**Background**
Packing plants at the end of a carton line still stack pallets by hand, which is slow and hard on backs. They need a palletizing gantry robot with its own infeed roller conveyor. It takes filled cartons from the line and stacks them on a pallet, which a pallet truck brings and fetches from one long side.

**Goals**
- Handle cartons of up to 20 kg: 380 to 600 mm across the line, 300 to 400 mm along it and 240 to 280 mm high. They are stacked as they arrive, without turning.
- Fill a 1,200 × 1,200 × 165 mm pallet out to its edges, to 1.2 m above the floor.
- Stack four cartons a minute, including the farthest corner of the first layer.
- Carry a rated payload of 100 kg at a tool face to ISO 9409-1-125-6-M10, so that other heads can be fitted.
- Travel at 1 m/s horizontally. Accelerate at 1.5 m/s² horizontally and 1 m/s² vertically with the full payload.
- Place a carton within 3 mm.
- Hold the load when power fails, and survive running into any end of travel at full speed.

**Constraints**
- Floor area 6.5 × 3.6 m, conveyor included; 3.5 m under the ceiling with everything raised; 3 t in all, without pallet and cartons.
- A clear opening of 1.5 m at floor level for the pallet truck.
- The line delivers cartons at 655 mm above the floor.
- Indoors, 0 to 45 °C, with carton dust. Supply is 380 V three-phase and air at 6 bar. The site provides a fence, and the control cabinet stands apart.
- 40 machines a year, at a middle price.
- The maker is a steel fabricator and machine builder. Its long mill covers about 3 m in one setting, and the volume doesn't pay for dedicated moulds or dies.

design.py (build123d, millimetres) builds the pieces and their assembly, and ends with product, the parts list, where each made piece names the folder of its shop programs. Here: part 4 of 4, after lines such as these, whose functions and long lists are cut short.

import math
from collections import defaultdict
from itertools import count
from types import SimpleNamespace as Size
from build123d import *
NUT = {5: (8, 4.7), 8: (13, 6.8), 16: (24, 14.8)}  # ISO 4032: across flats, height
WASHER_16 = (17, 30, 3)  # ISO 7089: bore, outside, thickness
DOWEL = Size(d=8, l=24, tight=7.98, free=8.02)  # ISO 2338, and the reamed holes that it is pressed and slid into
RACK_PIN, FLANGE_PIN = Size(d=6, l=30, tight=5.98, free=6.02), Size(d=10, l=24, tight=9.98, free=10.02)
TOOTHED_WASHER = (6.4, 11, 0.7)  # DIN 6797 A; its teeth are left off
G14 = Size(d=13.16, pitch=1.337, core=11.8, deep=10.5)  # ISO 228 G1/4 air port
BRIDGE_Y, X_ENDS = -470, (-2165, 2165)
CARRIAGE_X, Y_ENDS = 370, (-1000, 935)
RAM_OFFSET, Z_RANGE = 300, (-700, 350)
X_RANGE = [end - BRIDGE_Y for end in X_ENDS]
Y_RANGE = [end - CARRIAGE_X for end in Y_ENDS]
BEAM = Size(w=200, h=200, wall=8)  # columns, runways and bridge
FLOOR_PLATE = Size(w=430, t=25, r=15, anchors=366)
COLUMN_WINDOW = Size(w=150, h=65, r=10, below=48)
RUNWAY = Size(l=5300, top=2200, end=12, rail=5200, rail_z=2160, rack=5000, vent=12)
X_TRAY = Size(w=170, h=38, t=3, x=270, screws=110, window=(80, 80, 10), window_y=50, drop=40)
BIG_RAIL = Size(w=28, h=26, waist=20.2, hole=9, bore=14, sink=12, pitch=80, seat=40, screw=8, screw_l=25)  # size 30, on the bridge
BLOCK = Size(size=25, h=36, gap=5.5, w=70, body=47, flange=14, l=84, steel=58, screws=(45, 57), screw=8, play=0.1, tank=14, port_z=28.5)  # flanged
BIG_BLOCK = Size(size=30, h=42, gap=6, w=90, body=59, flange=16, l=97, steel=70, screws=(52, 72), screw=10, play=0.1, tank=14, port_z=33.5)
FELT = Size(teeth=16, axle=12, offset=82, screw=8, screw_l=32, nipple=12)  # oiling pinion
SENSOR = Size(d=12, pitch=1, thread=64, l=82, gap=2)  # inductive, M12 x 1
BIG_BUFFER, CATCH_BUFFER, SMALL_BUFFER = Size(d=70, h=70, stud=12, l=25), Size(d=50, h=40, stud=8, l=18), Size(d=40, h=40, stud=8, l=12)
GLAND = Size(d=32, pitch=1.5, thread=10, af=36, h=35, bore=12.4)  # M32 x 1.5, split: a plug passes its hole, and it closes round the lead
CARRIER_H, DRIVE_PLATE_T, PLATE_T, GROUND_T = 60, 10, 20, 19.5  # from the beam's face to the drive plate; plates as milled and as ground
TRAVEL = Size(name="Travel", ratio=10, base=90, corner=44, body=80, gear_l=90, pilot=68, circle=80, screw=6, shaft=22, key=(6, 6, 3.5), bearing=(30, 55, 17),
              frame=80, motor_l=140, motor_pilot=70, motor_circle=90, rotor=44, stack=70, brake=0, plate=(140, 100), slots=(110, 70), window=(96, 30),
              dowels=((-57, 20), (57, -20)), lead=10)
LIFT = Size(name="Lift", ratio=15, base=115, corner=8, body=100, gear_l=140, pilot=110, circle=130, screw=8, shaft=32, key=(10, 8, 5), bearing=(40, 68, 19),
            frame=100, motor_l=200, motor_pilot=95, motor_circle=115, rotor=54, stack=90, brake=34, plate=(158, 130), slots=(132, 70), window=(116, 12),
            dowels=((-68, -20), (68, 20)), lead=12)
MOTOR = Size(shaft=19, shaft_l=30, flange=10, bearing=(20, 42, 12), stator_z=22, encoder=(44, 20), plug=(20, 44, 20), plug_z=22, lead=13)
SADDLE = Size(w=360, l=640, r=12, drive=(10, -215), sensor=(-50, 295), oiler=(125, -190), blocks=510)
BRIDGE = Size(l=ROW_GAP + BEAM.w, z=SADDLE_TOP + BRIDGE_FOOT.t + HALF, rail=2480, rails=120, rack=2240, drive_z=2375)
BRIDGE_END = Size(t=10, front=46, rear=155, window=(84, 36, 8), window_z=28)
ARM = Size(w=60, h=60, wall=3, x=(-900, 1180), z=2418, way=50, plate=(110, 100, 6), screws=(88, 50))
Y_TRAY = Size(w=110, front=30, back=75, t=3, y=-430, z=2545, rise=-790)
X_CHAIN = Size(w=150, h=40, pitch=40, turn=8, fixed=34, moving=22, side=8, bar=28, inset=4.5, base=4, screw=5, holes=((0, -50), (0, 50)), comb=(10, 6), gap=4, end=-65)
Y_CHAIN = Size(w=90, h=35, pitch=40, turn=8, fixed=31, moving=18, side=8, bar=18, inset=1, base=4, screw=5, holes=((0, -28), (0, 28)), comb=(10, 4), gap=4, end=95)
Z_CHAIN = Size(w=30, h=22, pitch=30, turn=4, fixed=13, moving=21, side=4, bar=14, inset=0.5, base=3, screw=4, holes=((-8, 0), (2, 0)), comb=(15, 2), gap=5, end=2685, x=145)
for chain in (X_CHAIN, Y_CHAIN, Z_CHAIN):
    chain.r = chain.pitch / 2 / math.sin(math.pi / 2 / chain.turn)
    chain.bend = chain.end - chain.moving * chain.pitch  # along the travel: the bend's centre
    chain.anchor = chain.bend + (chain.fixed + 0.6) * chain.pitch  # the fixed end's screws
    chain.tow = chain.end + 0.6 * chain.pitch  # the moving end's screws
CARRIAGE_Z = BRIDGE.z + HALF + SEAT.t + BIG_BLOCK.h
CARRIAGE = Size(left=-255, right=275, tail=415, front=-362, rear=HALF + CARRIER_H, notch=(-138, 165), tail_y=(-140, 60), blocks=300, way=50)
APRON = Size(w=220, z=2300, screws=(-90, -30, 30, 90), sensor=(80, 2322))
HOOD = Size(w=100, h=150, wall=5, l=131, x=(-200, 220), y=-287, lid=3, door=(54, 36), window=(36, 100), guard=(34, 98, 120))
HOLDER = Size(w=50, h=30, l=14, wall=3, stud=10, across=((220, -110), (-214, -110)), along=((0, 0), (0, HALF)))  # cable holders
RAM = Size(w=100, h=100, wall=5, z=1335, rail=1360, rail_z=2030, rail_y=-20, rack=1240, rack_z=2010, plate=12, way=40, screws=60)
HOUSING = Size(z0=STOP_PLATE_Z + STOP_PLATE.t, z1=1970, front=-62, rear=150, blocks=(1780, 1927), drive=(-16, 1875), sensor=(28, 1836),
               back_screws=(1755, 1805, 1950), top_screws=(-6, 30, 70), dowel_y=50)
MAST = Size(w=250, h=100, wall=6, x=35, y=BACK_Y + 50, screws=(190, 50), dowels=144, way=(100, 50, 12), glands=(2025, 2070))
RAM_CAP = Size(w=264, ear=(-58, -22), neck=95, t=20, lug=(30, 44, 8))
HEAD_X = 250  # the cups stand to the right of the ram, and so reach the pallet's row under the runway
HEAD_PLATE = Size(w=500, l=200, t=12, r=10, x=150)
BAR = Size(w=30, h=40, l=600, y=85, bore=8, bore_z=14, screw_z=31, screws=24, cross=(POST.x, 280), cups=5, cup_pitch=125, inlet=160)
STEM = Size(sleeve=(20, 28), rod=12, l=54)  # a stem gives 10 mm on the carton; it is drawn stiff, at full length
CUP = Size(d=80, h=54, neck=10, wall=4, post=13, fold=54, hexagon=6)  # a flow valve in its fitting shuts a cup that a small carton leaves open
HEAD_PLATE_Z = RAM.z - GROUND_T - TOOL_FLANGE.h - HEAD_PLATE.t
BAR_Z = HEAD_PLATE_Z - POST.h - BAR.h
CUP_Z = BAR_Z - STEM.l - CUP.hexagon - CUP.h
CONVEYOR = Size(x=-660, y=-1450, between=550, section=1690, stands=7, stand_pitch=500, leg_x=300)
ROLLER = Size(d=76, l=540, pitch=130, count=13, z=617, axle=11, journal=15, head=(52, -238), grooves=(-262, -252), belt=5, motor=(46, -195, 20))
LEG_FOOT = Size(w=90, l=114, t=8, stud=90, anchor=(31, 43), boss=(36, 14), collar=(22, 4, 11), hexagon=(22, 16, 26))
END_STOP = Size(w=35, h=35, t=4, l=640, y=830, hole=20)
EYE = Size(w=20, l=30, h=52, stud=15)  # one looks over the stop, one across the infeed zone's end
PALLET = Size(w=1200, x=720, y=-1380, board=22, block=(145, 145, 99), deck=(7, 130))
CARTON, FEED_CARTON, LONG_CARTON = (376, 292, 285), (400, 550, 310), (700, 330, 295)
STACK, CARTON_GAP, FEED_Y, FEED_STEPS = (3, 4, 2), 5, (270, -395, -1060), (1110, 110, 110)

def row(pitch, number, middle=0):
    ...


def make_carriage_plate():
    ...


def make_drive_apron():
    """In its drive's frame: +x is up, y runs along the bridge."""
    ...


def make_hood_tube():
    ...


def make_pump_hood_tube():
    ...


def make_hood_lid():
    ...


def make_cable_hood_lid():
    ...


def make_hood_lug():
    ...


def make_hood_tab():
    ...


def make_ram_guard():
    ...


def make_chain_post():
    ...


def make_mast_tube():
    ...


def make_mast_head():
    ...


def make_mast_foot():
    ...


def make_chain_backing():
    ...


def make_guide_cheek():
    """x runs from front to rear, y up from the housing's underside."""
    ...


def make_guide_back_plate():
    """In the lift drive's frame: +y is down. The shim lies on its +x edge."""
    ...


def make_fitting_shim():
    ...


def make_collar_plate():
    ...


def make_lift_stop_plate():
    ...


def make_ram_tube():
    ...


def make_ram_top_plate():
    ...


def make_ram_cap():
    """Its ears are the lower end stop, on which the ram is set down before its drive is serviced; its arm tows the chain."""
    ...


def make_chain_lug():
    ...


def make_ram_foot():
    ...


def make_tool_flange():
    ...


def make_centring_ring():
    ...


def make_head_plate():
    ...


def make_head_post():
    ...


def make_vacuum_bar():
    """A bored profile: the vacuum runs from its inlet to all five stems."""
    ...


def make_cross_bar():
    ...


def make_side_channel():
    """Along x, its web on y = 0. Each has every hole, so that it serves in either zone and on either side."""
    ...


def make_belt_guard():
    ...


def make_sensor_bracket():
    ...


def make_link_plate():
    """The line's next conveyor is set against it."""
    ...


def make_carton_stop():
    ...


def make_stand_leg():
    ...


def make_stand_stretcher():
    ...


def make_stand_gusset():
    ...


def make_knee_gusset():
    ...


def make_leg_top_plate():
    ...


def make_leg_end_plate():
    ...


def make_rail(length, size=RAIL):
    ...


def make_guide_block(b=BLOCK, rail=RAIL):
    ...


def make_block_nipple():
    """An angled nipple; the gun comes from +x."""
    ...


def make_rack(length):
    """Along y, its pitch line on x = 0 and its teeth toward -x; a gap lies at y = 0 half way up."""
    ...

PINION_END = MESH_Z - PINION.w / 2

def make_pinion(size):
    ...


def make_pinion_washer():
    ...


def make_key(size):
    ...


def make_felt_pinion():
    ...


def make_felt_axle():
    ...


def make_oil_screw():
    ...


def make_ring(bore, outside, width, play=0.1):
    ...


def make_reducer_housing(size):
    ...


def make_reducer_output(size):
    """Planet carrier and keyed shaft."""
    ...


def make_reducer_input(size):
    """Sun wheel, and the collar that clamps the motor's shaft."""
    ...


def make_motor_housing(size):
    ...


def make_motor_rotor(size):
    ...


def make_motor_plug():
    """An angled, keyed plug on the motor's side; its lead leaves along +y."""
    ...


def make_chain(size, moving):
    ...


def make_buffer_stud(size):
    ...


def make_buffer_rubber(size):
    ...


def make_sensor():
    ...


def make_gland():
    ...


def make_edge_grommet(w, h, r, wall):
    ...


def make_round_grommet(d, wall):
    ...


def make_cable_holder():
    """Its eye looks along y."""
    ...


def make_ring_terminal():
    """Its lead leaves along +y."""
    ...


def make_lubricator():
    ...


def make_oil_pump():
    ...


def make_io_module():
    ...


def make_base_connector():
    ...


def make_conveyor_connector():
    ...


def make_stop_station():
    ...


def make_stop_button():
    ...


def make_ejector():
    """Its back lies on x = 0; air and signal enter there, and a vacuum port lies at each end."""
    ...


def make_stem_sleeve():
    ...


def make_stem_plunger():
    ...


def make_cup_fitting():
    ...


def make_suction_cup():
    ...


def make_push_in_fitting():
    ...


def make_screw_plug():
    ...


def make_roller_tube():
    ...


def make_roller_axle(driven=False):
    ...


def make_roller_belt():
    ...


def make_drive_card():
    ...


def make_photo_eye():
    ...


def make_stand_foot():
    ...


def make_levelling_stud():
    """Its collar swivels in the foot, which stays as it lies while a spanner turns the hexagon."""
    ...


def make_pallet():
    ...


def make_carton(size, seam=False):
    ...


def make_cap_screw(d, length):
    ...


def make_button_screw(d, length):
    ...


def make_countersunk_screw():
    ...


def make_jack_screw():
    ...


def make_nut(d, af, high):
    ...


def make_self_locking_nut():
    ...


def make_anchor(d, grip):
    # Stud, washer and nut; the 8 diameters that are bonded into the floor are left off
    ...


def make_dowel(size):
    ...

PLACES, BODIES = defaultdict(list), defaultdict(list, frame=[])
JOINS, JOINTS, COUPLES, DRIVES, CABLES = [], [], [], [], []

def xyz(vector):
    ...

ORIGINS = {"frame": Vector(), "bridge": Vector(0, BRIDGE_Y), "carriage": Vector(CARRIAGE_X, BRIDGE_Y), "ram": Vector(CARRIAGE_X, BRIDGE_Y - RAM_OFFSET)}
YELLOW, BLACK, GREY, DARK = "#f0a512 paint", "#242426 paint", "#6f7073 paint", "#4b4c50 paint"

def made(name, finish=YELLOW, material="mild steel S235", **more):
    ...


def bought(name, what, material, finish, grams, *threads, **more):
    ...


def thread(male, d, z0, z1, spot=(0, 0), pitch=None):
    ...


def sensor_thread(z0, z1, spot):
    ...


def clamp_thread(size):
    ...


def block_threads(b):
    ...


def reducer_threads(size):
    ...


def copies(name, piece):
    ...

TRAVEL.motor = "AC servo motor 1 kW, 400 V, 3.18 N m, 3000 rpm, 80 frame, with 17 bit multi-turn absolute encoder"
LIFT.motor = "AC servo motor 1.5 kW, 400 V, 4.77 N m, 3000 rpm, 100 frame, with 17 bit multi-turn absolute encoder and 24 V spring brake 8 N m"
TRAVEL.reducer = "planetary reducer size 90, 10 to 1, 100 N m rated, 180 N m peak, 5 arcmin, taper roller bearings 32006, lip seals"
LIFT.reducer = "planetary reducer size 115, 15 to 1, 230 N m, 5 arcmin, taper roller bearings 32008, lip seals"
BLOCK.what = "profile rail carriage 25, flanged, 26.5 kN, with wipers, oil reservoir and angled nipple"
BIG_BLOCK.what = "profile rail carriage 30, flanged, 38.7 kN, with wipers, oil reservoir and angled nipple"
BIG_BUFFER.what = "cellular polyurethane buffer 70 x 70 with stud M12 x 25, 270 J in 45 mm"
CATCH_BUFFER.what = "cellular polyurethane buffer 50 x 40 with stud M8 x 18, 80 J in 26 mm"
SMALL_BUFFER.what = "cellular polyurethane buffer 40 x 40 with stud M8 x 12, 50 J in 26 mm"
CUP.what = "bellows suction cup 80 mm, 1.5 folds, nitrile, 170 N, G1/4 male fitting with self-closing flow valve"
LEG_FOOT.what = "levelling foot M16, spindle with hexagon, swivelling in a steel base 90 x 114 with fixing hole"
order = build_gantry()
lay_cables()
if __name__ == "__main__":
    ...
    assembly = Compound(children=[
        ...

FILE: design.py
        *copies("Pinion washer", make_pinion_washer()),  # Pinion washer
        *copies("Carriage plate", make_carriage_plate()),  # Carriage plate
        *copies("Drive apron", make_drive_apron()),  # Drive apron
        *copies("Hood tube", make_hood_tube()),  # Hood tube
        *copies("Pump hood tube", make_pump_hood_tube()),  # Pump hood tube
        *copies("Hood lid", make_hood_lid()),  # Hood lid
        *copies("Cable hood lid", make_cable_hood_lid()),  # Cable hood lid
        *copies("Hood lug", make_hood_lug()),  # Hood lug
        *copies("Hood tab", make_hood_tab()),  # Hood tab
        *copies("Ram guard", make_ram_guard()),  # Ram guard
        *copies("Mast tube", make_mast_tube()),  # Mast tube
        *copies("Mast head", make_mast_head()),  # Mast head
        *copies("Mast foot", make_mast_foot()),  # Mast foot
        *copies("Ram tube", make_ram_tube()),  # Ram tube
        *copies("Ram top plate", make_ram_top_plate()),  # Ram top plate
        *copies("Ram foot", make_ram_foot()),  # Ram foot
        *copies("Lift stop plate", make_lift_stop_plate()),  # Lift stop plate
        *copies("Ram cap", make_ram_cap()),  # Ram cap
        *copies("Chain lug", make_chain_lug()),  # Chain lug
        *copies("Chain post", make_chain_post()),  # Chain post
        *copies("Chain backing", make_chain_backing()),  # Chain backing
        *copies("Guide cheek", make_guide_cheek()),  # Guide cheek
        *copies("Guide back plate", make_guide_back_plate()),  # Guide back plate
        *copies("Fitting shim", make_fitting_shim()),  # Fitting shim
        *copies("Collar plate", make_collar_plate()),  # Collar plate
        *copies("Tool flange", make_tool_flange()),  # Tool flange
        *copies("Centring ring", make_centring_ring()),  # Centring ring
        *copies("Head plate", make_head_plate()),  # Head plate
        *copies("Head post", make_head_post()),  # Head post
        *copies("Cross bar", make_cross_bar()),  # Cross bar
        *copies("Vacuum bar", make_vacuum_bar()),  # Vacuum bar
        *copies("Side channel", make_side_channel()),  # Side channel
        *copies("Belt guard", make_belt_guard()),  # Belt guard
        *copies("Sensor bracket", make_sensor_bracket()),  # Sensor bracket
        *copies("Link plate", make_link_plate()),  # Link plate
        *copies("Carton stop", make_carton_stop()),  # Carton stop
        *copies("Stand leg", make_stand_leg()),  # Stand leg
        *copies("Stand stretcher", make_stand_stretcher()),  # Stand stretcher
        *copies("Stand gusset", make_stand_gusset()),  # Stand gusset
        *copies("Knee gusset", make_knee_gusset()),  # Knee gusset
        *copies("Leg top plate", make_leg_top_plate()),  # Leg top plate
        *copies("Leg end plate", make_leg_end_plate()),  # Leg end plate
        *copies("X profile rail 25", make_rail(RUNWAY.rail)),  # X profile rail 25
        *copies("Y profile rail 30", make_rail(BRIDGE.rail, BIG_RAIL)),  # Y profile rail 30
        *copies("Z profile rail 25", make_rail(RAM.rail)),  # Z profile rail 25
        *copies("Guide block 25", make_guide_block()),  # Guide block 25
        *copies("Guide block 25 nipple", make_block_nipple()),  # Guide block 25 nipple
        *copies("Guide block 30", make_guide_block(BIG_BLOCK, BIG_RAIL)),  # Guide block 30
        *copies("Guide block 30 nipple", make_block_nipple()),  # Guide block 30 nipple
        *copies("X rack", make_rack(RUNWAY.rack)),  # X rack
        *copies("Y rack", make_rack(BRIDGE.rack)),  # Y rack
        *copies("Z rack", make_rack(RAM.rack)),  # Z rack
        *copies("Travel pinion", make_pinion(TRAVEL)),  # Travel pinion
        *copies("Travel key", make_key(TRAVEL)),  # Travel key
        *copies("Travel reducer housing", make_reducer_housing(TRAVEL)),  # Travel reducer housing
        *copies("Travel reducer output", make_reducer_output(TRAVEL)),  # Travel reducer output
        *copies("Travel reducer input", make_reducer_input(TRAVEL)),  # Travel reducer input
        *copies("Travel reducer bearing", make_ring(*TRAVEL.bearing)),  # Travel reducer bearing
        *copies("Travel motor housing", make_motor_housing(TRAVEL)),  # Travel motor housing
        *copies("Travel motor stator", make_ring(TRAVEL.rotor, TRAVEL.frame - 12, TRAVEL.stack, play=1)),  # Travel motor stator
        *copies("Travel motor rotor", make_motor_rotor(TRAVEL)),  # Travel motor rotor
        *copies("Travel motor bearing", make_ring(*MOTOR.bearing)),  # Travel motor bearing
        *copies("Travel motor encoder", make_ring(8, *MOTOR.encoder)),  # Travel motor encoder
        *copies("Travel motor plug", make_motor_plug()),  # Travel motor plug
        *copies("Lift pinion", make_pinion(LIFT)),  # Lift pinion
        *copies("Lift key", make_key(LIFT)),  # Lift key
        *copies("Lift reducer housing", make_reducer_housing(LIFT)),  # Lift reducer housing
        *copies("Lift reducer output", make_reducer_output(LIFT)),  # Lift reducer output
        *copies("Lift reducer input", make_reducer_input(LIFT)),  # Lift reducer input
        *copies("Lift reducer bearing", make_ring(*LIFT.bearing)),  # Lift reducer bearing
        *copies("Lift motor housing", make_motor_housing(LIFT)),  # Lift motor housing
        *copies("Lift motor stator", make_ring(LIFT.rotor, LIFT.frame - 12, LIFT.stack, play=1)),  # Lift motor stator
        *copies("Lift motor rotor", make_motor_rotor(LIFT)),  # Lift motor rotor
        *copies("Lift motor bearing", make_ring(*MOTOR.bearing)),  # Lift motor bearing
        *copies("Lift motor encoder", make_ring(8, *MOTOR.encoder)),  # Lift motor encoder
        *copies("Lift motor brake", make_ring(MOTOR.bearing[0], LIFT.frame - 20, LIFT.brake)),  # Lift motor brake
        *copies("Lift motor plug", make_motor_plug()),  # Lift motor plug
        *copies("Felt pinion", make_felt_pinion()),  # Felt pinion
        *copies("Felt pinion axle", make_felt_axle()),  # Felt pinion axle
        *copies("Oil screw", make_oil_screw()),  # Oil screw
        *copies("X energy chain resting run", make_chain(X_CHAIN, False)),  # X energy chain resting run
        *copies("X energy chain travelling run", make_chain(X_CHAIN, True)),  # X energy chain travelling run
        *copies("Y energy chain resting run", make_chain(Y_CHAIN, False)),  # Y energy chain resting run
        *copies("Y energy chain travelling run", make_chain(Y_CHAIN, True)),  # Y energy chain travelling run
        *copies("Z energy chain resting run", make_chain(Z_CHAIN, False)),  # Z energy chain resting run
        *copies("Z energy chain travelling run", make_chain(Z_CHAIN, True)),  # Z energy chain travelling run
        *copies("Large buffer stud", make_buffer_stud(BIG_BUFFER)),  # Large buffer stud
        *copies("Large buffer rubber", make_buffer_rubber(BIG_BUFFER)),  # Large buffer rubber
        *copies("Catch buffer stud", make_buffer_stud(CATCH_BUFFER)),  # Catch buffer stud
        *copies("Catch buffer rubber", make_buffer_rubber(CATCH_BUFFER)),  # Catch buffer rubber
        *copies("Small buffer stud", make_buffer_stud(SMALL_BUFFER)),  # Small buffer stud
        *copies("Small buffer rubber", make_buffer_rubber(SMALL_BUFFER)),  # Small buffer rubber
        *copies("Limit sensor", make_sensor()),  # Limit sensor
        *copies("Sensor nut", make_nut(12, 18, 6)),  # Sensor nut
        *copies("Cable gland", make_gland()),  # Cable gland
        *copies("Lubricator", make_lubricator()),  # Lubricator
        *copies("Oil pump", make_oil_pump()),  # Oil pump
        *copies("Fieldbus module", make_io_module()),  # Fieldbus module
        *copies("Base connector", make_base_connector()),  # Base connector
        *copies("Conveyor connector", make_conveyor_connector()),  # Conveyor connector
        *copies("Emergency stop station", make_stop_station()),  # Emergency stop station
        *copies("Emergency stop button", make_stop_button()),  # Emergency stop button
        *copies("Vacuum ejector", make_ejector()),  # Vacuum ejector
        *copies("Stem sleeve", make_stem_sleeve()),  # Stem sleeve
        *copies("Stem plunger", make_stem_plunger()),  # Stem plunger
        *copies("Cup fitting", make_cup_fitting()),  # Cup fitting
        *copies("Suction cup", make_suction_cup()),  # Suction cup
        *copies("Push-in fitting", make_push_in_fitting()),  # Push-in fitting
        *copies("Screw plug", make_screw_plug()),  # Screw plug
        *copies("Roller axle", make_roller_axle()),  # Roller axle
        *copies("Roller tube", make_roller_tube()),  # Roller tube
        *copies("Drive roller axle", make_roller_axle(driven=True)),  # Drive roller axle
        *copies("Drive roller tube", make_roller_tube()),  # Drive roller tube

        *copies("Roller belt", make_roller_belt()),  # Roller belt
        *copies("Roller drive card", make_drive_card()),  # Roller drive card
        *copies("Photo-eye", make_photo_eye()),  # Photo-eye
        *copies("Distance sensor", make_photo_eye()),  # Distance sensor
        *copies("Stand foot", make_stand_foot()),  # Stand foot
        *copies("Levelling stud", make_levelling_stud()),  # Levelling stud
        *copies("Lock nut M16", make_nut(16, *NUT[16])),  # Lock nut M16
        *copies("Window grommet", make_edge_grommet(COLUMN_WINDOW.w, COLUMN_WINDOW.h, COLUMN_WINDOW.r, BEAM.wall)),  # Window grommet
        *copies("Drop grommet", make_edge_grommet(*X_TRAY.window, X_TRAY.t)),  # Drop grommet
        *copies("Bridge end grommet", make_edge_grommet(*BRIDGE_END.window, BRIDGE_END.t)),  # Bridge end grommet
        *copies("Bridge grommet", make_round_grommet(ARM.way, BEAM.wall)),  # Bridge grommet
        *copies("Mast grommet", make_edge_grommet(*MAST.way, GROUND_T)),  # Mast grommet
        *copies("Tray grommet", make_edge_grommet(ARM.way, ARM.way, 6, Y_TRAY.t)),  # Tray grommet
        *copies("Hood grommet", make_round_grommet(CARRIAGE.way, HOOD.lid)),  # Hood grommet
        *copies("Ram grommet", make_round_grommet(RAM.way, RAM_CAP.t)),  # Ram grommet
        *copies("Cable holder", make_cable_holder()),  # Cable holder
        *copies("Earth terminal", make_ring_terminal()),  # Earth terminal
        *copies("Anchor bolt", make_anchor(20, FLOOR_PLATE.t)),  # Anchor bolt
        *copies("Stand anchor bolt", make_anchor(10, LEG_FOOT.t)),  # Stand anchor bolt
        *copies("Jack screw", make_jack_screw()),  # Jack screw
        *copies("Dowel pin", make_dowel(DOWEL)),  # Dowel pin
        *copies("Rack pin", make_dowel(RACK_PIN)),  # Rack pin
        *copies("Flange pin", make_dowel(FLANGE_PIN)),  # Flange pin
        *copies("Nut M5", make_nut(5, *NUT[5])),  # Nut M5
        *copies("Self-locking nut M8", make_self_locking_nut()),  # Self-locking nut M8
        *copies("Washer M16", make_ring(*WASHER_16, play=0)),  # Washer M16
        *copies("Toothed washer M6", make_ring(*TOOTHED_WASHER, play=0)),  # Toothed washer M6
        *copies("Nylon patch countersunk screw M8x20", make_countersunk_screw()),  # Nylon patch countersunk screw M8x20
        *copies("Cap screw M4x40", make_cap_screw(4, 40)),  # Cap screw M4x40
        *copies("Cap screw M5x16", make_cap_screw(5, 16)),  # Cap screw M5x16
        *copies("Cap screw M5x40", make_cap_screw(5, 40)),  # Cap screw M5x40
        *copies("Cap screw M6x20", make_cap_screw(6, 20)),  # Cap screw M6x20
        *copies("Cap screw M6x25", make_cap_screw(6, 25)),  # Cap screw M6x25
        *copies("Cap screw M6x40", make_cap_screw(6, 40)),  # Cap screw M6x40
        *copies("Cap screw M8x20", make_cap_screw(8, 20)),  # Cap screw M8x20
        *copies("Cap screw M8x25", make_cap_screw(8, 25)),  # Cap screw M8x25
        *copies("Cap screw M8x30", make_cap_screw(8, 30)),  # Cap screw M8x30
        *copies("Cap screw M8x35", make_cap_screw(8, 35)),  # Cap screw M8x35
        *copies("Cap screw M8x55", make_cap_screw(8, 55)),  # Cap screw M8x55
        *copies("Cap screw M10x20", make_cap_screw(10, 20)),  # Cap screw M10x20
        *copies("Cap screw M10x25", make_cap_screw(10, 25)),  # Cap screw M10x25
        *copies("Cap screw M10x30", make_cap_screw(10, 30)),  # Cap screw M10x30
        *copies("Cap screw M10x35", make_cap_screw(10, 35)),  # Cap screw M10x35
        *copies("Cap screw M10x50", make_cap_screw(10, 50)),  # Cap screw M10x50
        *copies("Cap screw M10x90", make_cap_screw(10, 90)),  # Cap screw M10x90
        *copies("Cap screw M12x25", make_cap_screw(12, 25)),  # Cap screw M12x25
        *copies("Cap screw M12x35", make_cap_screw(12, 35)),  # Cap screw M12x35
        *copies("Cap screw M16x40", make_cap_screw(16, 40)),  # Cap screw M16x40
        *copies("Cap screw M16x50", make_cap_screw(16, 50)),  # Cap screw M16x50
        *copies("Nylon patch button screw M4x10", make_button_screw(4, 10)),  # Nylon patch button screw M4x10
        *copies("Nylon patch button screw M4x12", make_button_screw(4, 12)),  # Nylon patch button screw M4x12
        *copies("Nylon patch button screw M5x10", make_button_screw(5, 10)),  # Nylon patch button screw M5x10
        *copies("Nylon patch button screw M5x12", make_button_screw(5, 12)),  # Nylon patch button screw M5x12
        *copies("Nylon patch button screw M6x10", make_button_screw(6, 10)),  # Nylon patch button screw M6x10
        *copies("Nylon patch button screw M6x12", make_button_screw(6, 12)),  # Nylon patch button screw M6x12
        *copies("Pallet", make_pallet()),  # Pallet
        *copies("Stacked carton", make_carton(CARTON)),  # Stacked carton
        *copies("Incoming carton", make_carton(FEED_CARTON, seam=True)),  # Incoming carton
        *copies("Held carton", make_carton(LONG_CARTON)),  # Held carton
    ])
    pick = {"X travel": CONVEYOR.y + CONVEYOR.section - END_STOP.w - 1 - LONG_CARTON[1] / 2 - BRIDGE_Y + RAM_OFFSET, "Y travel": CONVEYOR.x - HEAD_X - CARRIAGE_X}
    drop = {"X travel": PALLET.y - 1.4 * CARTON[1] - BRIDGE_Y + RAM_OFFSET, "Y travel": PALLET.x + CARTON[0] / 2 - HEAD_X - CARRIAGE_X}
    feed = {f"carton {k}": step for k, step in enumerate(FEED_STEPS, 1)}
    feed |= {f"{zone} roller 7": -round(math.degrees(2 * step / ROLLER.d)) for zone, step in zip(("pick", "infeed"), FEED_STEPS)}
    underside = CUP_Z - LONG_CARTON[2]
    product = {
        "name": "Palletizing gantry robot",
        "yearly": 40,
        "pieces": {
            **made("Floor plate"),
            **made("Foot plate"),
            **made("Column tube"),
            **made("Feed column tube"),
            **made("Cap plate"),
            **made("Foot gusset"),
            **made("Cap gusset"),
            **made("Runway tube"),
            **made("Runway end plate"),
            **made("Runway pad"),
            **made("X rail seat", "bright steel"),
            **made("X rack seat", "bright steel"),
            **made("Y rail seat", "bright steel"),
            **made("Y rack seat", "bright steel"),
            **made("Z rail seat", "bright steel"),
            **made("Z rack seat", "bright steel"),
            **made("Sensor flag"),
            **made("Bracket pad"),
            **made("Tray bracket"),
            **made("Drip ledge", "aluminium", "aluminium 6063-T6"),
            **made("Stop block", BLACK),
            **made("Striker pad"),
            **made("X chain tray", BLACK, "steel DC01"),
            **made("Tie tube"),
            **made("Tie cap"),
            **made("Tie plate"),
            **made("Saddle tie"),
            **made("Bridge tube"),
            **made("Bridge foot"),
            **made("Bridge end plate"),
            **made("Hand hole cover", YELLOW, "steel DC01"),
            **made("Front gusset"),
            **made("Rear gusset"),
            **made("Tray outrigger"),
            **made("Tray post"),
            **made("Tray arm"),
            **made("Tray riser"),
            **made("Riser plate"),
            **made("Chain arm"),
            **made("Saddle plate", threads=sensor_thread(0, GROUND_T, SADDLE.sensor)),
            **made("Saddle hanger"),
            **made("Y stop lug"),
            **made("Y chain tray", YELLOW, "steel DC01"),
            **made("Cable cover", YELLOW, "steel DC01"),
            **made("Travel drive plate", "blackened steel"),
            **made("Lift drive plate", "blackened steel"),
            **made("Pinion washer", "blackened steel"),
            **made("Carriage plate"),
            **made("Drive apron", threads=sensor_thread(-PLATE_T, 0, (APRON.sensor[1] - BRIDGE.drive_z, APRON.sensor[0]))),
            **made("Hood tube"),
            **made("Pump hood tube"),
            **made("Hood lid"),
            **made("Cable hood lid"),
            **made("Hood lug"),
            **made("Hood tab"),
            **made("Ram guard"),
            **made("Mast tube"),
            **made("Mast head"),
            **made("Mast foot"),
            **made("Ram tube"),
            **made("Ram top plate"),
            **made("Ram foot"),
            **made("Lift stop plate"),
            **made("Ram cap", GREY),
            **made("Chain lug", GREY),
            **made("Chain post", GREY),
            **made("Chain backing", BLACK, "steel DC01"),
            **made("Guide cheek", DARK, "aluminium 6061-T6", threads=sensor_thread(-PLATE_T / 2, PLATE_T / 2, (HOUSING.sensor[0], HOUSING.sensor[1] - HOUSING.z0))),
            **made("Guide back plate", DARK, "aluminium 6061-T6"),
            **made("Fitting shim", "ground steel", "stainless steel 430"),
            **made("Collar plate", "#8f9092 paint", "aluminium 6061-T6"),
            **made("Tool flange", DARK, "aluminium 6061-T6"),
            **made("Centring ring", "aluminium", "aluminium 6061-T6"),
            **made("Head plate", "aluminium", "aluminium 6061-T6"),
            **made("Head post", "aluminium", "aluminium 6061-T6"),
            **made("Cross bar", "aluminium", "aluminium 6061-T6"),
            **made("Vacuum bar", "aluminium", "aluminium 6063-T6"),
            **made("Side channel", GREY),
            **made("Belt guard", DARK, "steel DC01"),
            **made("Sensor bracket", GREY),
            **made("Link plate", GREY),
            **made("Carton stop", GREY),
            **made("Stand leg"),
            **made("Stand stretcher"),
            **made("Stand gusset"),
            **made("Knee gusset"),
            **made("Leg top plate"),
            **made("Leg end plate"),
            **bought("X profile rail 25", "profile rail 25, 5200 long", "bearing steel", "ground steel", 16690),
            **bought("Y profile rail 30", "profile rail 30, 2480 long", "bearing steel", "ground steel", 11090),
            **bought("Z profile rail 25", "profile rail 25, 1360 long", "bearing steel", "ground steel", 4370),
            **bought("Guide block 25", BLOCK.what, "bearing steel", "ground steel", 620, *block_threads(BLOCK)),
            **bought("Guide block 25 nipple", BLOCK.what, "steel", "zinc steel", 9, thread(True, 6, 0, -5.5)),
            **bought("Guide block 30", BIG_BLOCK.what, "bearing steel", "ground steel", 1120, *block_threads(BIG_BLOCK)),
            **bought("Guide block 30 nipple", BIG_BLOCK.what, "steel", "zinc steel", 9, thread(True, 6, 0, -5.5)),
            **bought("X rack", "helical rack module 2, 24 x 24, hardened and ground, matched run, 5000 long", "steel C45", "blackened steel", 20500),
            **bought("Y rack", "helical rack module 2, 24 x 24, hardened and ground, matched run, 2240 long", "steel C45", "blackened steel", 9180),
            **bought("Z rack", "helical rack module 2, 24 x 24, hardened and ground, 1240 long", "steel C45", "blackened steel", 5080),
            **bought("Travel pinion", "helical pinion module 2, 30 teeth, bore 22 with keyway, case-hardened and ground", "case-hardening steel 16MnCr5", "ground steel", 740),
            **bought("Travel key", "parallel key DIN6885 A 6 x 6 x 32, steel C45", "steel C45", "bright steel", 9),
            **bought("Travel reducer housing", TRAVEL.reducer, "steel", BLACK, 1850, *reducer_threads(TRAVEL)),
            **bought("Travel reducer output", TRAVEL.reducer, "alloy steel 42CrMo4", "ground steel", 980, thread(False, 8, PINION_END + 0.5, PINION_END + 16.5)),
            **bought("Travel reducer input", TRAVEL.reducer, "alloy steel 42CrMo4", "ground steel", 270, clamp_thread(TRAVEL)),
            **bought("Travel reducer bearing", TRAVEL.reducer, "bearing steel", "ground steel", 170),
            **bought("Travel motor housing", TRAVEL.motor, "aluminium", "#b4b5b7 paint", 750),
            **bought("Travel motor stator", TRAVEL.motor, "electrical steel", "copper", 1050),
            **bought("Travel motor rotor", TRAVEL.motor, "steel", "ground steel", 950),
            **bought("Travel motor bearing", TRAVEL.motor, "bearing steel", "ground steel", 69),
            **bought("Travel motor encoder", TRAVEL.motor, "aluminium", "black plastic", 60),
            **bought("Travel motor plug", TRAVEL.motor, "PA6", "black plastic", 25),
            **bought("Lift pinion", "helical pinion module 2, 30 teeth, bore 32 with keyway, case-hardened and ground", "case-hardening steel 16MnCr5", "ground steel", 620),
            **bought("Lift key", "parallel key DIN6885 A 10 x 8 x 32, steel C45", "steel C45", "bright steel", 19),
            **bought("Lift reducer housing", LIFT.reducer, "steel", BLACK, 3500, *reducer_threads(LIFT)),
            **bought("Lift reducer output", LIFT.reducer, "alloy steel 42CrMo4", "ground steel", 3600, thread(False, 8, PINION_END + 0.5, PINION_END + 16.5)),
            **bought("Lift reducer input", LIFT.reducer, "alloy steel 42CrMo4", "ground steel", 270, clamp_thread(LIFT)),
            **bought("Lift reducer bearing", LIFT.reducer, "bearing steel", "ground steel", 270),
            **bought("Lift motor housing", LIFT.motor, "aluminium", "#35363a paint", 1600),
            **bought("Lift motor stator", LIFT.motor, "electrical steel", "copper", 2400),
            **bought("Lift motor rotor", LIFT.motor, "steel", "ground steel", 1900),
            **bought("Lift motor bearing", LIFT.motor, "bearing steel", "ground steel", 69),
            **bought("Lift motor encoder", LIFT.motor, "aluminium", "black plastic", 60),
            **bought("Lift motor brake", LIFT.motor, "steel", "blackened steel", 900),
            **bought("Lift motor plug", LIFT.motor, "PA6", "black plastic", 25),
            **bought("Felt pinion", "felt oiling pinion module 2, 16 teeth, on its axle", "felt", "#3a3a3a paint", 8),
            **bought("Felt pinion axle", "felt oiling pinion module 2, 16 teeth, on its axle", "steel", "blackened steel", 25, thread(False, FELT.screw, 0, -14)),
            **bought("Oil screw", "hollow screw M8 x 32 with push-in fitting for a 4 mm oil line", "steel", "zinc steel", 21, thread(True, FELT.screw, 0, -FELT.screw_l)),
            **bought("X energy chain resting run", "energy chain 40 x 150, R100, with end links and strain-relief combs", "PA6-GF30", "black plastic", 1750),
            **bought("X energy chain travelling run", "energy chain 40 x 150, R100, with end links and strain-relief combs", "PA6-GF30", "black plastic", 1600),
            **bought("Y energy chain resting run", "energy chain 35 x 90, R100, with end links and strain-relief combs", "PA6-GF30", "black plastic", 1050),
            **bought("Y energy chain travelling run", "energy chain 35 x 90, R100, with end links and strain-relief combs", "PA6-GF30", "black plastic", 900),
            **bought("Z energy chain resting run", "energy chain 22 x 30, R38, with end links and strain-relief combs", "PA6-GF30", "black plastic", 110),
            **bought("Z energy chain travelling run", "energy chain 22 x 30, R38, with end links and strain-relief combs", "PA6-GF30", "black plastic", 180),
            **bought("Large buffer stud", BIG_BUFFER.what, "zinc steel", "blackened steel", 82, thread(True, BIG_BUFFER.stud, 0, -BIG_BUFFER.l)),
            **bought("Large buffer rubber", BIG_BUFFER.what, "polyurethane rubber", "black rubber", 120),
            **bought("Catch buffer stud", CATCH_BUFFER.what, "zinc steel", "blackened steel", 38, thread(True, CATCH_BUFFER.stud, 0, -CATCH_BUFFER.l)),
            **bought("Catch buffer rubber", CATCH_BUFFER.what, "polyurethane rubber", "black rubber", 35),
            **bought("Small buffer stud", SMALL_BUFFER.what, "zinc steel", "blackened steel", 24, thread(True, SMALL_BUFFER.stud, 0, -SMALL_BUFFER.l)),
            **bought("Small buffer rubber", SMALL_BUFFER.what, "polyurethane rubber", "black rubber", 22),
            **bought("Limit sensor", "inductive sensor M12 x 1, 24 V, PNP, 4 mm, with plug", "brass", "nickel", 40, thread(True, 12, 0, SENSOR.thread, pitch=SENSOR.pitch)),
            "Sensor nut": {"bought": "ISO4035 M12x1", "finish": "zinc steel"},
            **bought("Cable gland", "split cable gland M32 x 1.5 for leads with plugs, inserts for cable 4 to 13 mm, nylon, IP66", "PA6", "black plastic", 38, thread(True, GLAND.d, 0, -GLAND.thread, pitch=GLAND.pitch)),
            **bought("Lubricator", "automatic lubricator 125 cm3, self-powered, on its stand", "PA6", "#a9a8a4 plastic", 450, thread(True, 10, 0, -14)),
            **bought("Oil pump", "automatic lubricator 125 cm3, self-powered, two outlets", "PA6", "black plastic", 500, thread(True, 10, 0, -14)),
            **bought("Fieldbus module", "fieldbus I/O module IP67, 24 V, 4 inputs, 2 outputs, with plugs", "PA6", "#55565a plastic", 250),
            **bought("Base connector", "heavy-duty modular connector 24B, bulkhead, keyed: 16 A 500 V, signal and air modules, earth stud", "aluminium", GREY, 300),
            **bought("Conveyor connector", "heavy-duty modular connector 6B, surface housing, keyed: 24 V 16 A, fieldbus and signal modules, two glands", "aluminium", GREY, 260),
            **bought("Emergency stop station", "emergency stop box 68 x 68 x 53, latching mushroom head 40, two break contacts, 24 V 3 A", "ABS", "yellow plastic", 125),
            **bought("Emergency stop button", "emergency stop box 68 x 68 x 53, latching mushroom head 40, two break contacts, 24 V 3 A", "PA6", "red plastic", 28),
            **bought("Vacuum ejector", "compact vacuum ejector 2.5 mm, 6 bar, with 24 V suction valve that opens without current, 24 V blow-off valve, check valve, filter and vacuum switch", "PA6", "#17465e plastic", 480),
            **bought("Stem sleeve", "spring plunger for suction cups, G1/4, 10 mm stroke, inner spring", "brass", "nickel", 55, thread(True, G14.d, 0, 8)),
            **bought("Stem plunger", "spring plunger for suction cups, G1/4, 10 mm stroke, inner spring", "stainless steel", "stainless steel", 40, thread(False, G14.d, -STEM.l, 11 - STEM.l)),
            **bought("Cup fitting", CUP.what, "brass", "nickel", 27, thread(True, G14.d, 0, 9.5)),
            **bought("Suction cup", CUP.what, "rubber NBR", "#12384a rubber", 30),
            **bought("Push-in fitting", "push-in pneumatic fitting G1/4, 8 mm tube, straight, 10 bar", "brass", "nickel", 23, thread(True, G14.d, 0, -7)),
            **bought("Screw plug", "screw plug G1/4 with sealing ring, hexagon socket 6", "steel", "blackened steel", 13, thread(True, G14.d, 0, -8)),
            **bought("Roller axle", "conveyor roller 76 x 540, drive head with two grooves, ball bearings, hexagon axle 11", "steel", "blackened steel", 750),
            **bought("Roller tube", "conveyor roller 76 x 540, drive head with two grooves, ball bearings, hexagon axle 11", "steel", DARK, 2300),
            **bought("Drive roller axle", "motor roller 76 x 540, 24 V 50 W brushless gear motor with Hall encoder, 0.5 m/s, drive head with two grooves", "steel", "blackened steel", 2100),
            **bought("Drive roller tube", "motor roller 76 x 540, 24 V 50 W brushless gear motor with Hall encoder, 0.5 m/s, drive head with two grooves", "steel", DARK, 2300),
            **bought("Roller belt", "round drive belt 5 mm, endless, 380 long", "polyurethane rubber", "black rubber", 9.5),
            **bought("Roller drive card", "motor roller controller 24 V 5 A, with supply and fieldbus connectors and two sensor ports", "ABS", "black plastic", 150),
            **bought("Photo-eye", "photoelectric sensor 24 V, diffuse, with stud", "ABS", "black plastic", 35, thread(True, 8, 0, -EYE.stud)),
            **bought("Distance sensor", "laser distance sensor 24 V, 50 to 400 mm, to 0.5 mm, IO-Link, with stud", "ABS", "black plastic", 40, thread(True, 8, 0, -EYE.stud)),
            **bought("Stand foot", LEG_FOOT.what, "steel", YELLOW, 660),
            **bought("Levelling stud", LEG_FOOT.what, "steel", YELLOW, 160, thread(True, 16, LEG_FOOT.hexagon[2], LEG_FOOT.stud)),
            "Lock nut M16": {"bought": "ISO4032 M16", "finish": YELLOW},
            **bought("Window grommet", "rubber edge grommet for a 150 x 65 opening in an 8 mm wall", "rubber EPDM", "black rubber", 23),
            **bought("Drop grommet", "rubber edge grommet for an 80 x 80 opening in a 3 mm wall", "rubber EPDM", "black rubber", 12),
            **bought("Bridge end grommet", "rubber edge grommet for an 84 x 36 opening in a 10 mm wall", "rubber EPDM", "black rubber", 14),
            **bought("Bridge grommet", "rubber grommet for a 50 mm hole in an 8 mm wall", "rubber EPDM", "black rubber", 8),
            **bought("Mast grommet", "rubber edge grommet for a 100 x 50 opening in a 20 mm wall", "rubber EPDM", "black rubber", 26),
            **bought("Tray grommet", "rubber edge grommet for a 50 x 50 opening in a 3 mm wall", "rubber EPDM", "black rubber", 7),
            **bought("Hood grommet", "rubber grommet for a 50 mm hole in a 3 mm wall", "rubber EPDM", "black rubber", 6),
            **bought("Ram grommet", "rubber grommet for a 40 mm hole in a 20 mm wall", "rubber EPDM", "black rubber", 11),
            **bought("Cable holder", "screw-in cable holder, eye 44 x 24, M6 stud", "PA6", "black plastic", 7, thread(True, 6, 0, -HOLDER.stud)),
            **bought("Earth terminal", "crimp ring terminal 6 mm2, M6, for the protective earth", "copper", "nickel", 4),
            **bought("Anchor bolt", "anchor bolt M20, resin-bonded", "steel", YELLOW, 190, thread(True, 20, 0, -FLOOR_PLATE.t)),
            **bought("Stand anchor bolt", "anchor bolt M10, resin-bonded", "steel", YELLOW, 23, thread(True, 10, 0, -LEG_FOOT.t)),
            "Jack screw": {"bought": "ISO4026 M16x30", "finish": YELLOW},
            "Dowel pin": {"bought": "ISO2338 8x24", "finish": "ground steel"},
            "Rack pin": {"bought": "ISO2338 6x30", "finish": "ground steel"},
            "Flange pin": {"bought": "ISO2338 10x24", "finish": "ground steel"},
            "Nut M5": {"bought": "ISO4032 M5", "finish": "zinc steel"},
            "Self-locking nut M8": {"bought": "ISO7040 M8", "finish": "zinc steel"},
            "Washer M16": {"bought": "ISO7089 M16", "finish": YELLOW},
            **bought("Toothed washer M6", "toothed lock washer DIN6797 A 6.4", "spring steel", "zinc steel", 0.3),
            "Nylon patch countersunk screw M8x20": {"bought": "ISO10642 M8x20", "finish": "blackened steel"},
            "Cap screw M4x40": {"bought": "ISO4762 M4x40", "finish": "blackened steel"},
            "Cap screw M5x16": {"bought": "ISO4762 M5x16", "finish": "blackened steel"},
            "Cap screw M5x40": {"bought": "ISO4762 M5x40", "finish": "blackened steel"},
            "Cap screw M6x20": {"bought": "ISO4762 M6x20", "finish": "blackened steel"},
            "Cap screw M6x25": {"bought": "ISO4762 M6x25", "finish": "blackened steel"},
            "Cap screw M6x40": {"bought": "ISO4762 M6x40", "finish": "blackened steel"},
            "Cap screw M8x20": {"bought": "ISO4762 M8x20", "finish": "blackened steel"},
            "Cap screw M8x25": {"bought": "ISO4762 M8x25", "finish": "blackened steel"},
            "Cap screw M8x30": {"bought": "ISO4762 M8x30", "finish": "blackened steel"},
            "Cap screw M8x35": {"bought": "ISO4762 M8x35", "finish": "blackened steel"},
            "Cap screw M8x55": {"bought": "ISO4762 M8x55", "finish": "blackened steel"},
            "Cap screw M10x20": {"bought": "ISO4762 M10x20", "finish": YELLOW},
            "Cap screw M10x25": {"bought": "ISO4762 M10x25", "finish": "blackened steel"},
            "Cap screw M10x30": {"bought": "ISO4762 M10x30", "finish": "blackened steel"},
            "Cap screw M10x35": {"bought": "ISO4762 M10x35", "finish": "blackened steel"},
            "Cap screw M10x50": {"bought": "ISO4762 M10x50", "finish": "blackened steel"},
            "Cap screw M10x90": {"bought": "ISO4762 M10x90", "finish": "blackened steel"},
            "Cap screw M12x25": {"bought": "ISO4762 M12x25", "finish": "blackened steel"},
            "Cap screw M12x35": {"bought": "ISO4762 M12x35", "finish": "blackened steel"},
            "Cap screw M16x40": {"bought": "ISO4762 M16x40", "finish": YELLOW},
            "Cap screw M16x50": {"bought": "ISO4762 M16x50", "finish": YELLOW},
            "Nylon patch button screw M4x10": {"bought": "ISO7380 M4x10", "finish": "blackened steel"},
            "Nylon patch button screw M4x12": {"bought": "ISO7380 M4x12", "finish": "blackened steel"},
            "Nylon patch button screw M5x10": {"bought": "ISO7380 M5x10", "finish": "blackened steel"},
            "Nylon patch button screw M5x12": {"bought": "ISO7380 M5x12", "finish": "blackened steel"},
            "Nylon patch button screw M6x10": {"bought": "ISO7380 M6x10", "finish": "blackened steel"},
            "Nylon patch button screw M6x12": {"bought": "ISO7380 M6x12", "finish": "blackened steel"},
            **bought("Pallet", "wooden pallet 1200 x 1200", "pine", "#a9834f paint", 32000, prop=True),
            **bought("Stacked carton", "filled carton 376 x 292 x 285", "card", "#bd8a5e paint", 10000, prop=True),
            **bought("Incoming carton", "filled carton 400 x 550 x 310", "card", "#bd8a5e paint", 20000, prop=True),
            **bought("Held carton", "filled carton 700 x 330 x 295", "card", "#bd8a5e paint", 20000, prop=True),
        },
        "bodies": dict(BODIES),
        "joins": JOINS,
        "tolerances": {"together": [["Bridge foot", "Saddle plate"], ["Travel drive plate", "Saddle plate"], ["Travel drive plate", "Drive apron"],
                                    ["Lift drive plate", "Guide back plate"], ["Mast foot", "Guide cheek"], ["Carriage plate", "Mast head"], ["Tool flange", "Ram foot"]]},
        # Each range runs from buffer to buffer. Within them the controller keeps the head clear of columns, conveyor and stack.
        "joints": [
            {"name": "X travel", "type": "slide", "on": "frame", "moves": "bridge", "at": [0, BRIDGE_Y, RUNWAY.rail_z], "axis": [0, 1, 0], "range": X_RANGE},
            {"name": "Y travel", "type": "slide", "on": "bridge", "moves": "carriage", "at": [CARRIAGE_X, BRIDGE_Y, CARRIAGE_Z], "axis": [1, 0, 0], "range": Y_RANGE},
            {"name": "Z lift", "type": "slide", "on": "carriage", "moves": "ram", "at": [CARRIAGE_X, BRIDGE_Y - RAM_OFFSET, HOUSING.sensor[1]], "axis": [0, 0, 1], "range": Z_RANGE},
            *JOINTS],
        "stops": [
            {"joint": "X travel", "at": X_RANGE[0], "between": ["Striker pad-1", "Large buffer rubber-1"]},
            {"joint": "X travel", "at": X_RANGE[1], "between": ["Striker pad-2", "Large buffer rubber-2"]},
            {"joint": "Y travel", "at": Y_RANGE[0], "between": ["Striker pad-5", "Large buffer rubber-5"]},
            {"joint": "Y travel", "at": Y_RANGE[1], "between": ["Striker pad-6", "Large buffer rubber-6"]},
            {"joint": "Z lift", "at": Z_RANGE[0], "between": ["Ram cap-1", "Catch buffer rubber-1"]},
            {"joint": "Z lift", "at": Z_RANGE[1], "between": ["Ram foot-1", "Small buffer rubber-1"]}],
        "couples": COUPLES,
        # Rated force = motor torque x ratio x efficiency / pinion radius: 3.18 x 10 x 0.95 / 0.0318 = 950 N, 4.77 x 15 x 0.93 / 0.0318 = 2090 N.
        # The peak forces are the amplifiers' torque limits: 80 N m on the travel reducers' 100, and 191 N m on the lift reducer's 230.
        # The two X drives are coupled electronically. The lift brake holds 8 x 15 / 0.0318 = 3770 N.
        "drives": DRIVES,
        # The cups work from 360 to 1370 mm above the floor: cartons from 210 mm high, in four layers of up to 295 mm or three of 310.
        # The top layer is laid from the far side, so that no carton is carried over it.
        "tools": [{"on": "Tool flange-1", "at": [CARRIAGE_X, BRIDGE_Y - RAM_OFFSET, HEAD_PLATE_Z + HEAD_PLATE.t], "payload_kg": 100}],
        # The cabinet (380 V three-phase, 8 kVA) stands apart and plugs into the base connector. It has a lockable main switch, 16 A fuses,
        # a 10 A breaker for each amplifier and a fuse for each 24 V line. Its rails and what they feed:
        #   amplifiers X left, X right and Y, 400 V, 3 A, 9 A peak each -> a 4 x 1.5 mm2 shielded lead (10 mm) to each motor's power plug
        #   amplifier Z, 4.5 A, 13.5 A peak, and its 24 V 0.9 A brake output -> 4 x 1.5 + 2 x 0.75 mm2 (12 mm)
        #   each amplifier has a 200 W braking resistor (a stop from full speed returns 250 J at most, a full lowering 1.7 kJ), and a dynamic
        #     brake that shorts its motor after a trip or a power cut
        #   each amplifier's encoder input, 5 V 0.2 A -> a shielded lead (7 mm) to that motor's encoder plug
        #   24 V 10 A supply and PLC -> the two X sensors (5 mm); fieldbus with 24 V 2 A (8 mm) to the module on the carriage, whose inputs
        #     take the Y and Z sensors (5 mm) and the vacuum switch, and whose outputs work the ejector's two valves (6 mm)
        #   safety relay, two channels <- the emergency stops on the infeed end (6 mm, through the conveyor connector), on the cabinet and at the
        #     pallet gate, and the door and light curtain of the site's fence, which alone guards the axes and their open racks; it stops the axes,
        #     takes the torque off all amplifiers, drops the brake and cuts the conveyor
        #   air, 6 bar -> 10 mm hose to the ejector
        #   earth bar -> a core in each motor lead, and from the connector's stud a 6 mm2 lead (5 mm) each to column, bridge and carriage
        #   24 V 10 A conveyor supply and the PLC's fieldbus -> the conveyor connector, on to the front drive card and the rear one (8 mm). Each card
        #     runs its drive roller (5 mm) and reports its sensors (4 mm)
        "cables": CABLES,
        "order": order,
        "show": [
            {"move": {"Z lift": Z_RANGE[1] - 25}, "seconds": 0.7},
            {"move": pick, "seconds": 1.6},
            {"move": {"Z lift": ROLLER.z + ROLLER.d / 2 - underside + 1}, "seconds": 0.8},
            {"move": {"Z lift": Z_RANGE[1] - 25}, "seconds": 0.8},
            {"move": {**drop, **feed}, "seconds": 2.4},
            {"move": {"Z lift": 3 * PALLET.board + PALLET.block[2] + STACK[2] * CARTON[2] - underside + 1}, "seconds": 0.7}],
        "carries": [{"on": ["Tool flange-1"], "newtons": 1000}],
        "stands": False,
        "mounted": [f"{piece}-{k + 1}" for piece in ("Floor plate", "Anchor bolt", "Stand anchor bolt") for k in range(len(PLACES[piece]))]
                   + [f"Stand foot-{k}" for k in (1, 2, 2 * CONVEYOR.stands - 1, 2 * CONVEYOR.stands)],
        "spec": {"grams": 2720000, "volts": 380, "watts": 4700, "celsius": [0, 45],
                 "flows": [{"of": "air", "bar": -0.6, "bore": 5, "in": xyz(ORIGINS["ram"] + (HEAD_X, y, BAR_Z - STEM.l - CUP.neck)),
                            "out": xyz(ORIGINS["ram"] + (HEAD_X + BAR.inlet, y, BAR_Z + BAR.h + 15))} for y in row(2 * BAR.y, 2)]},
    }
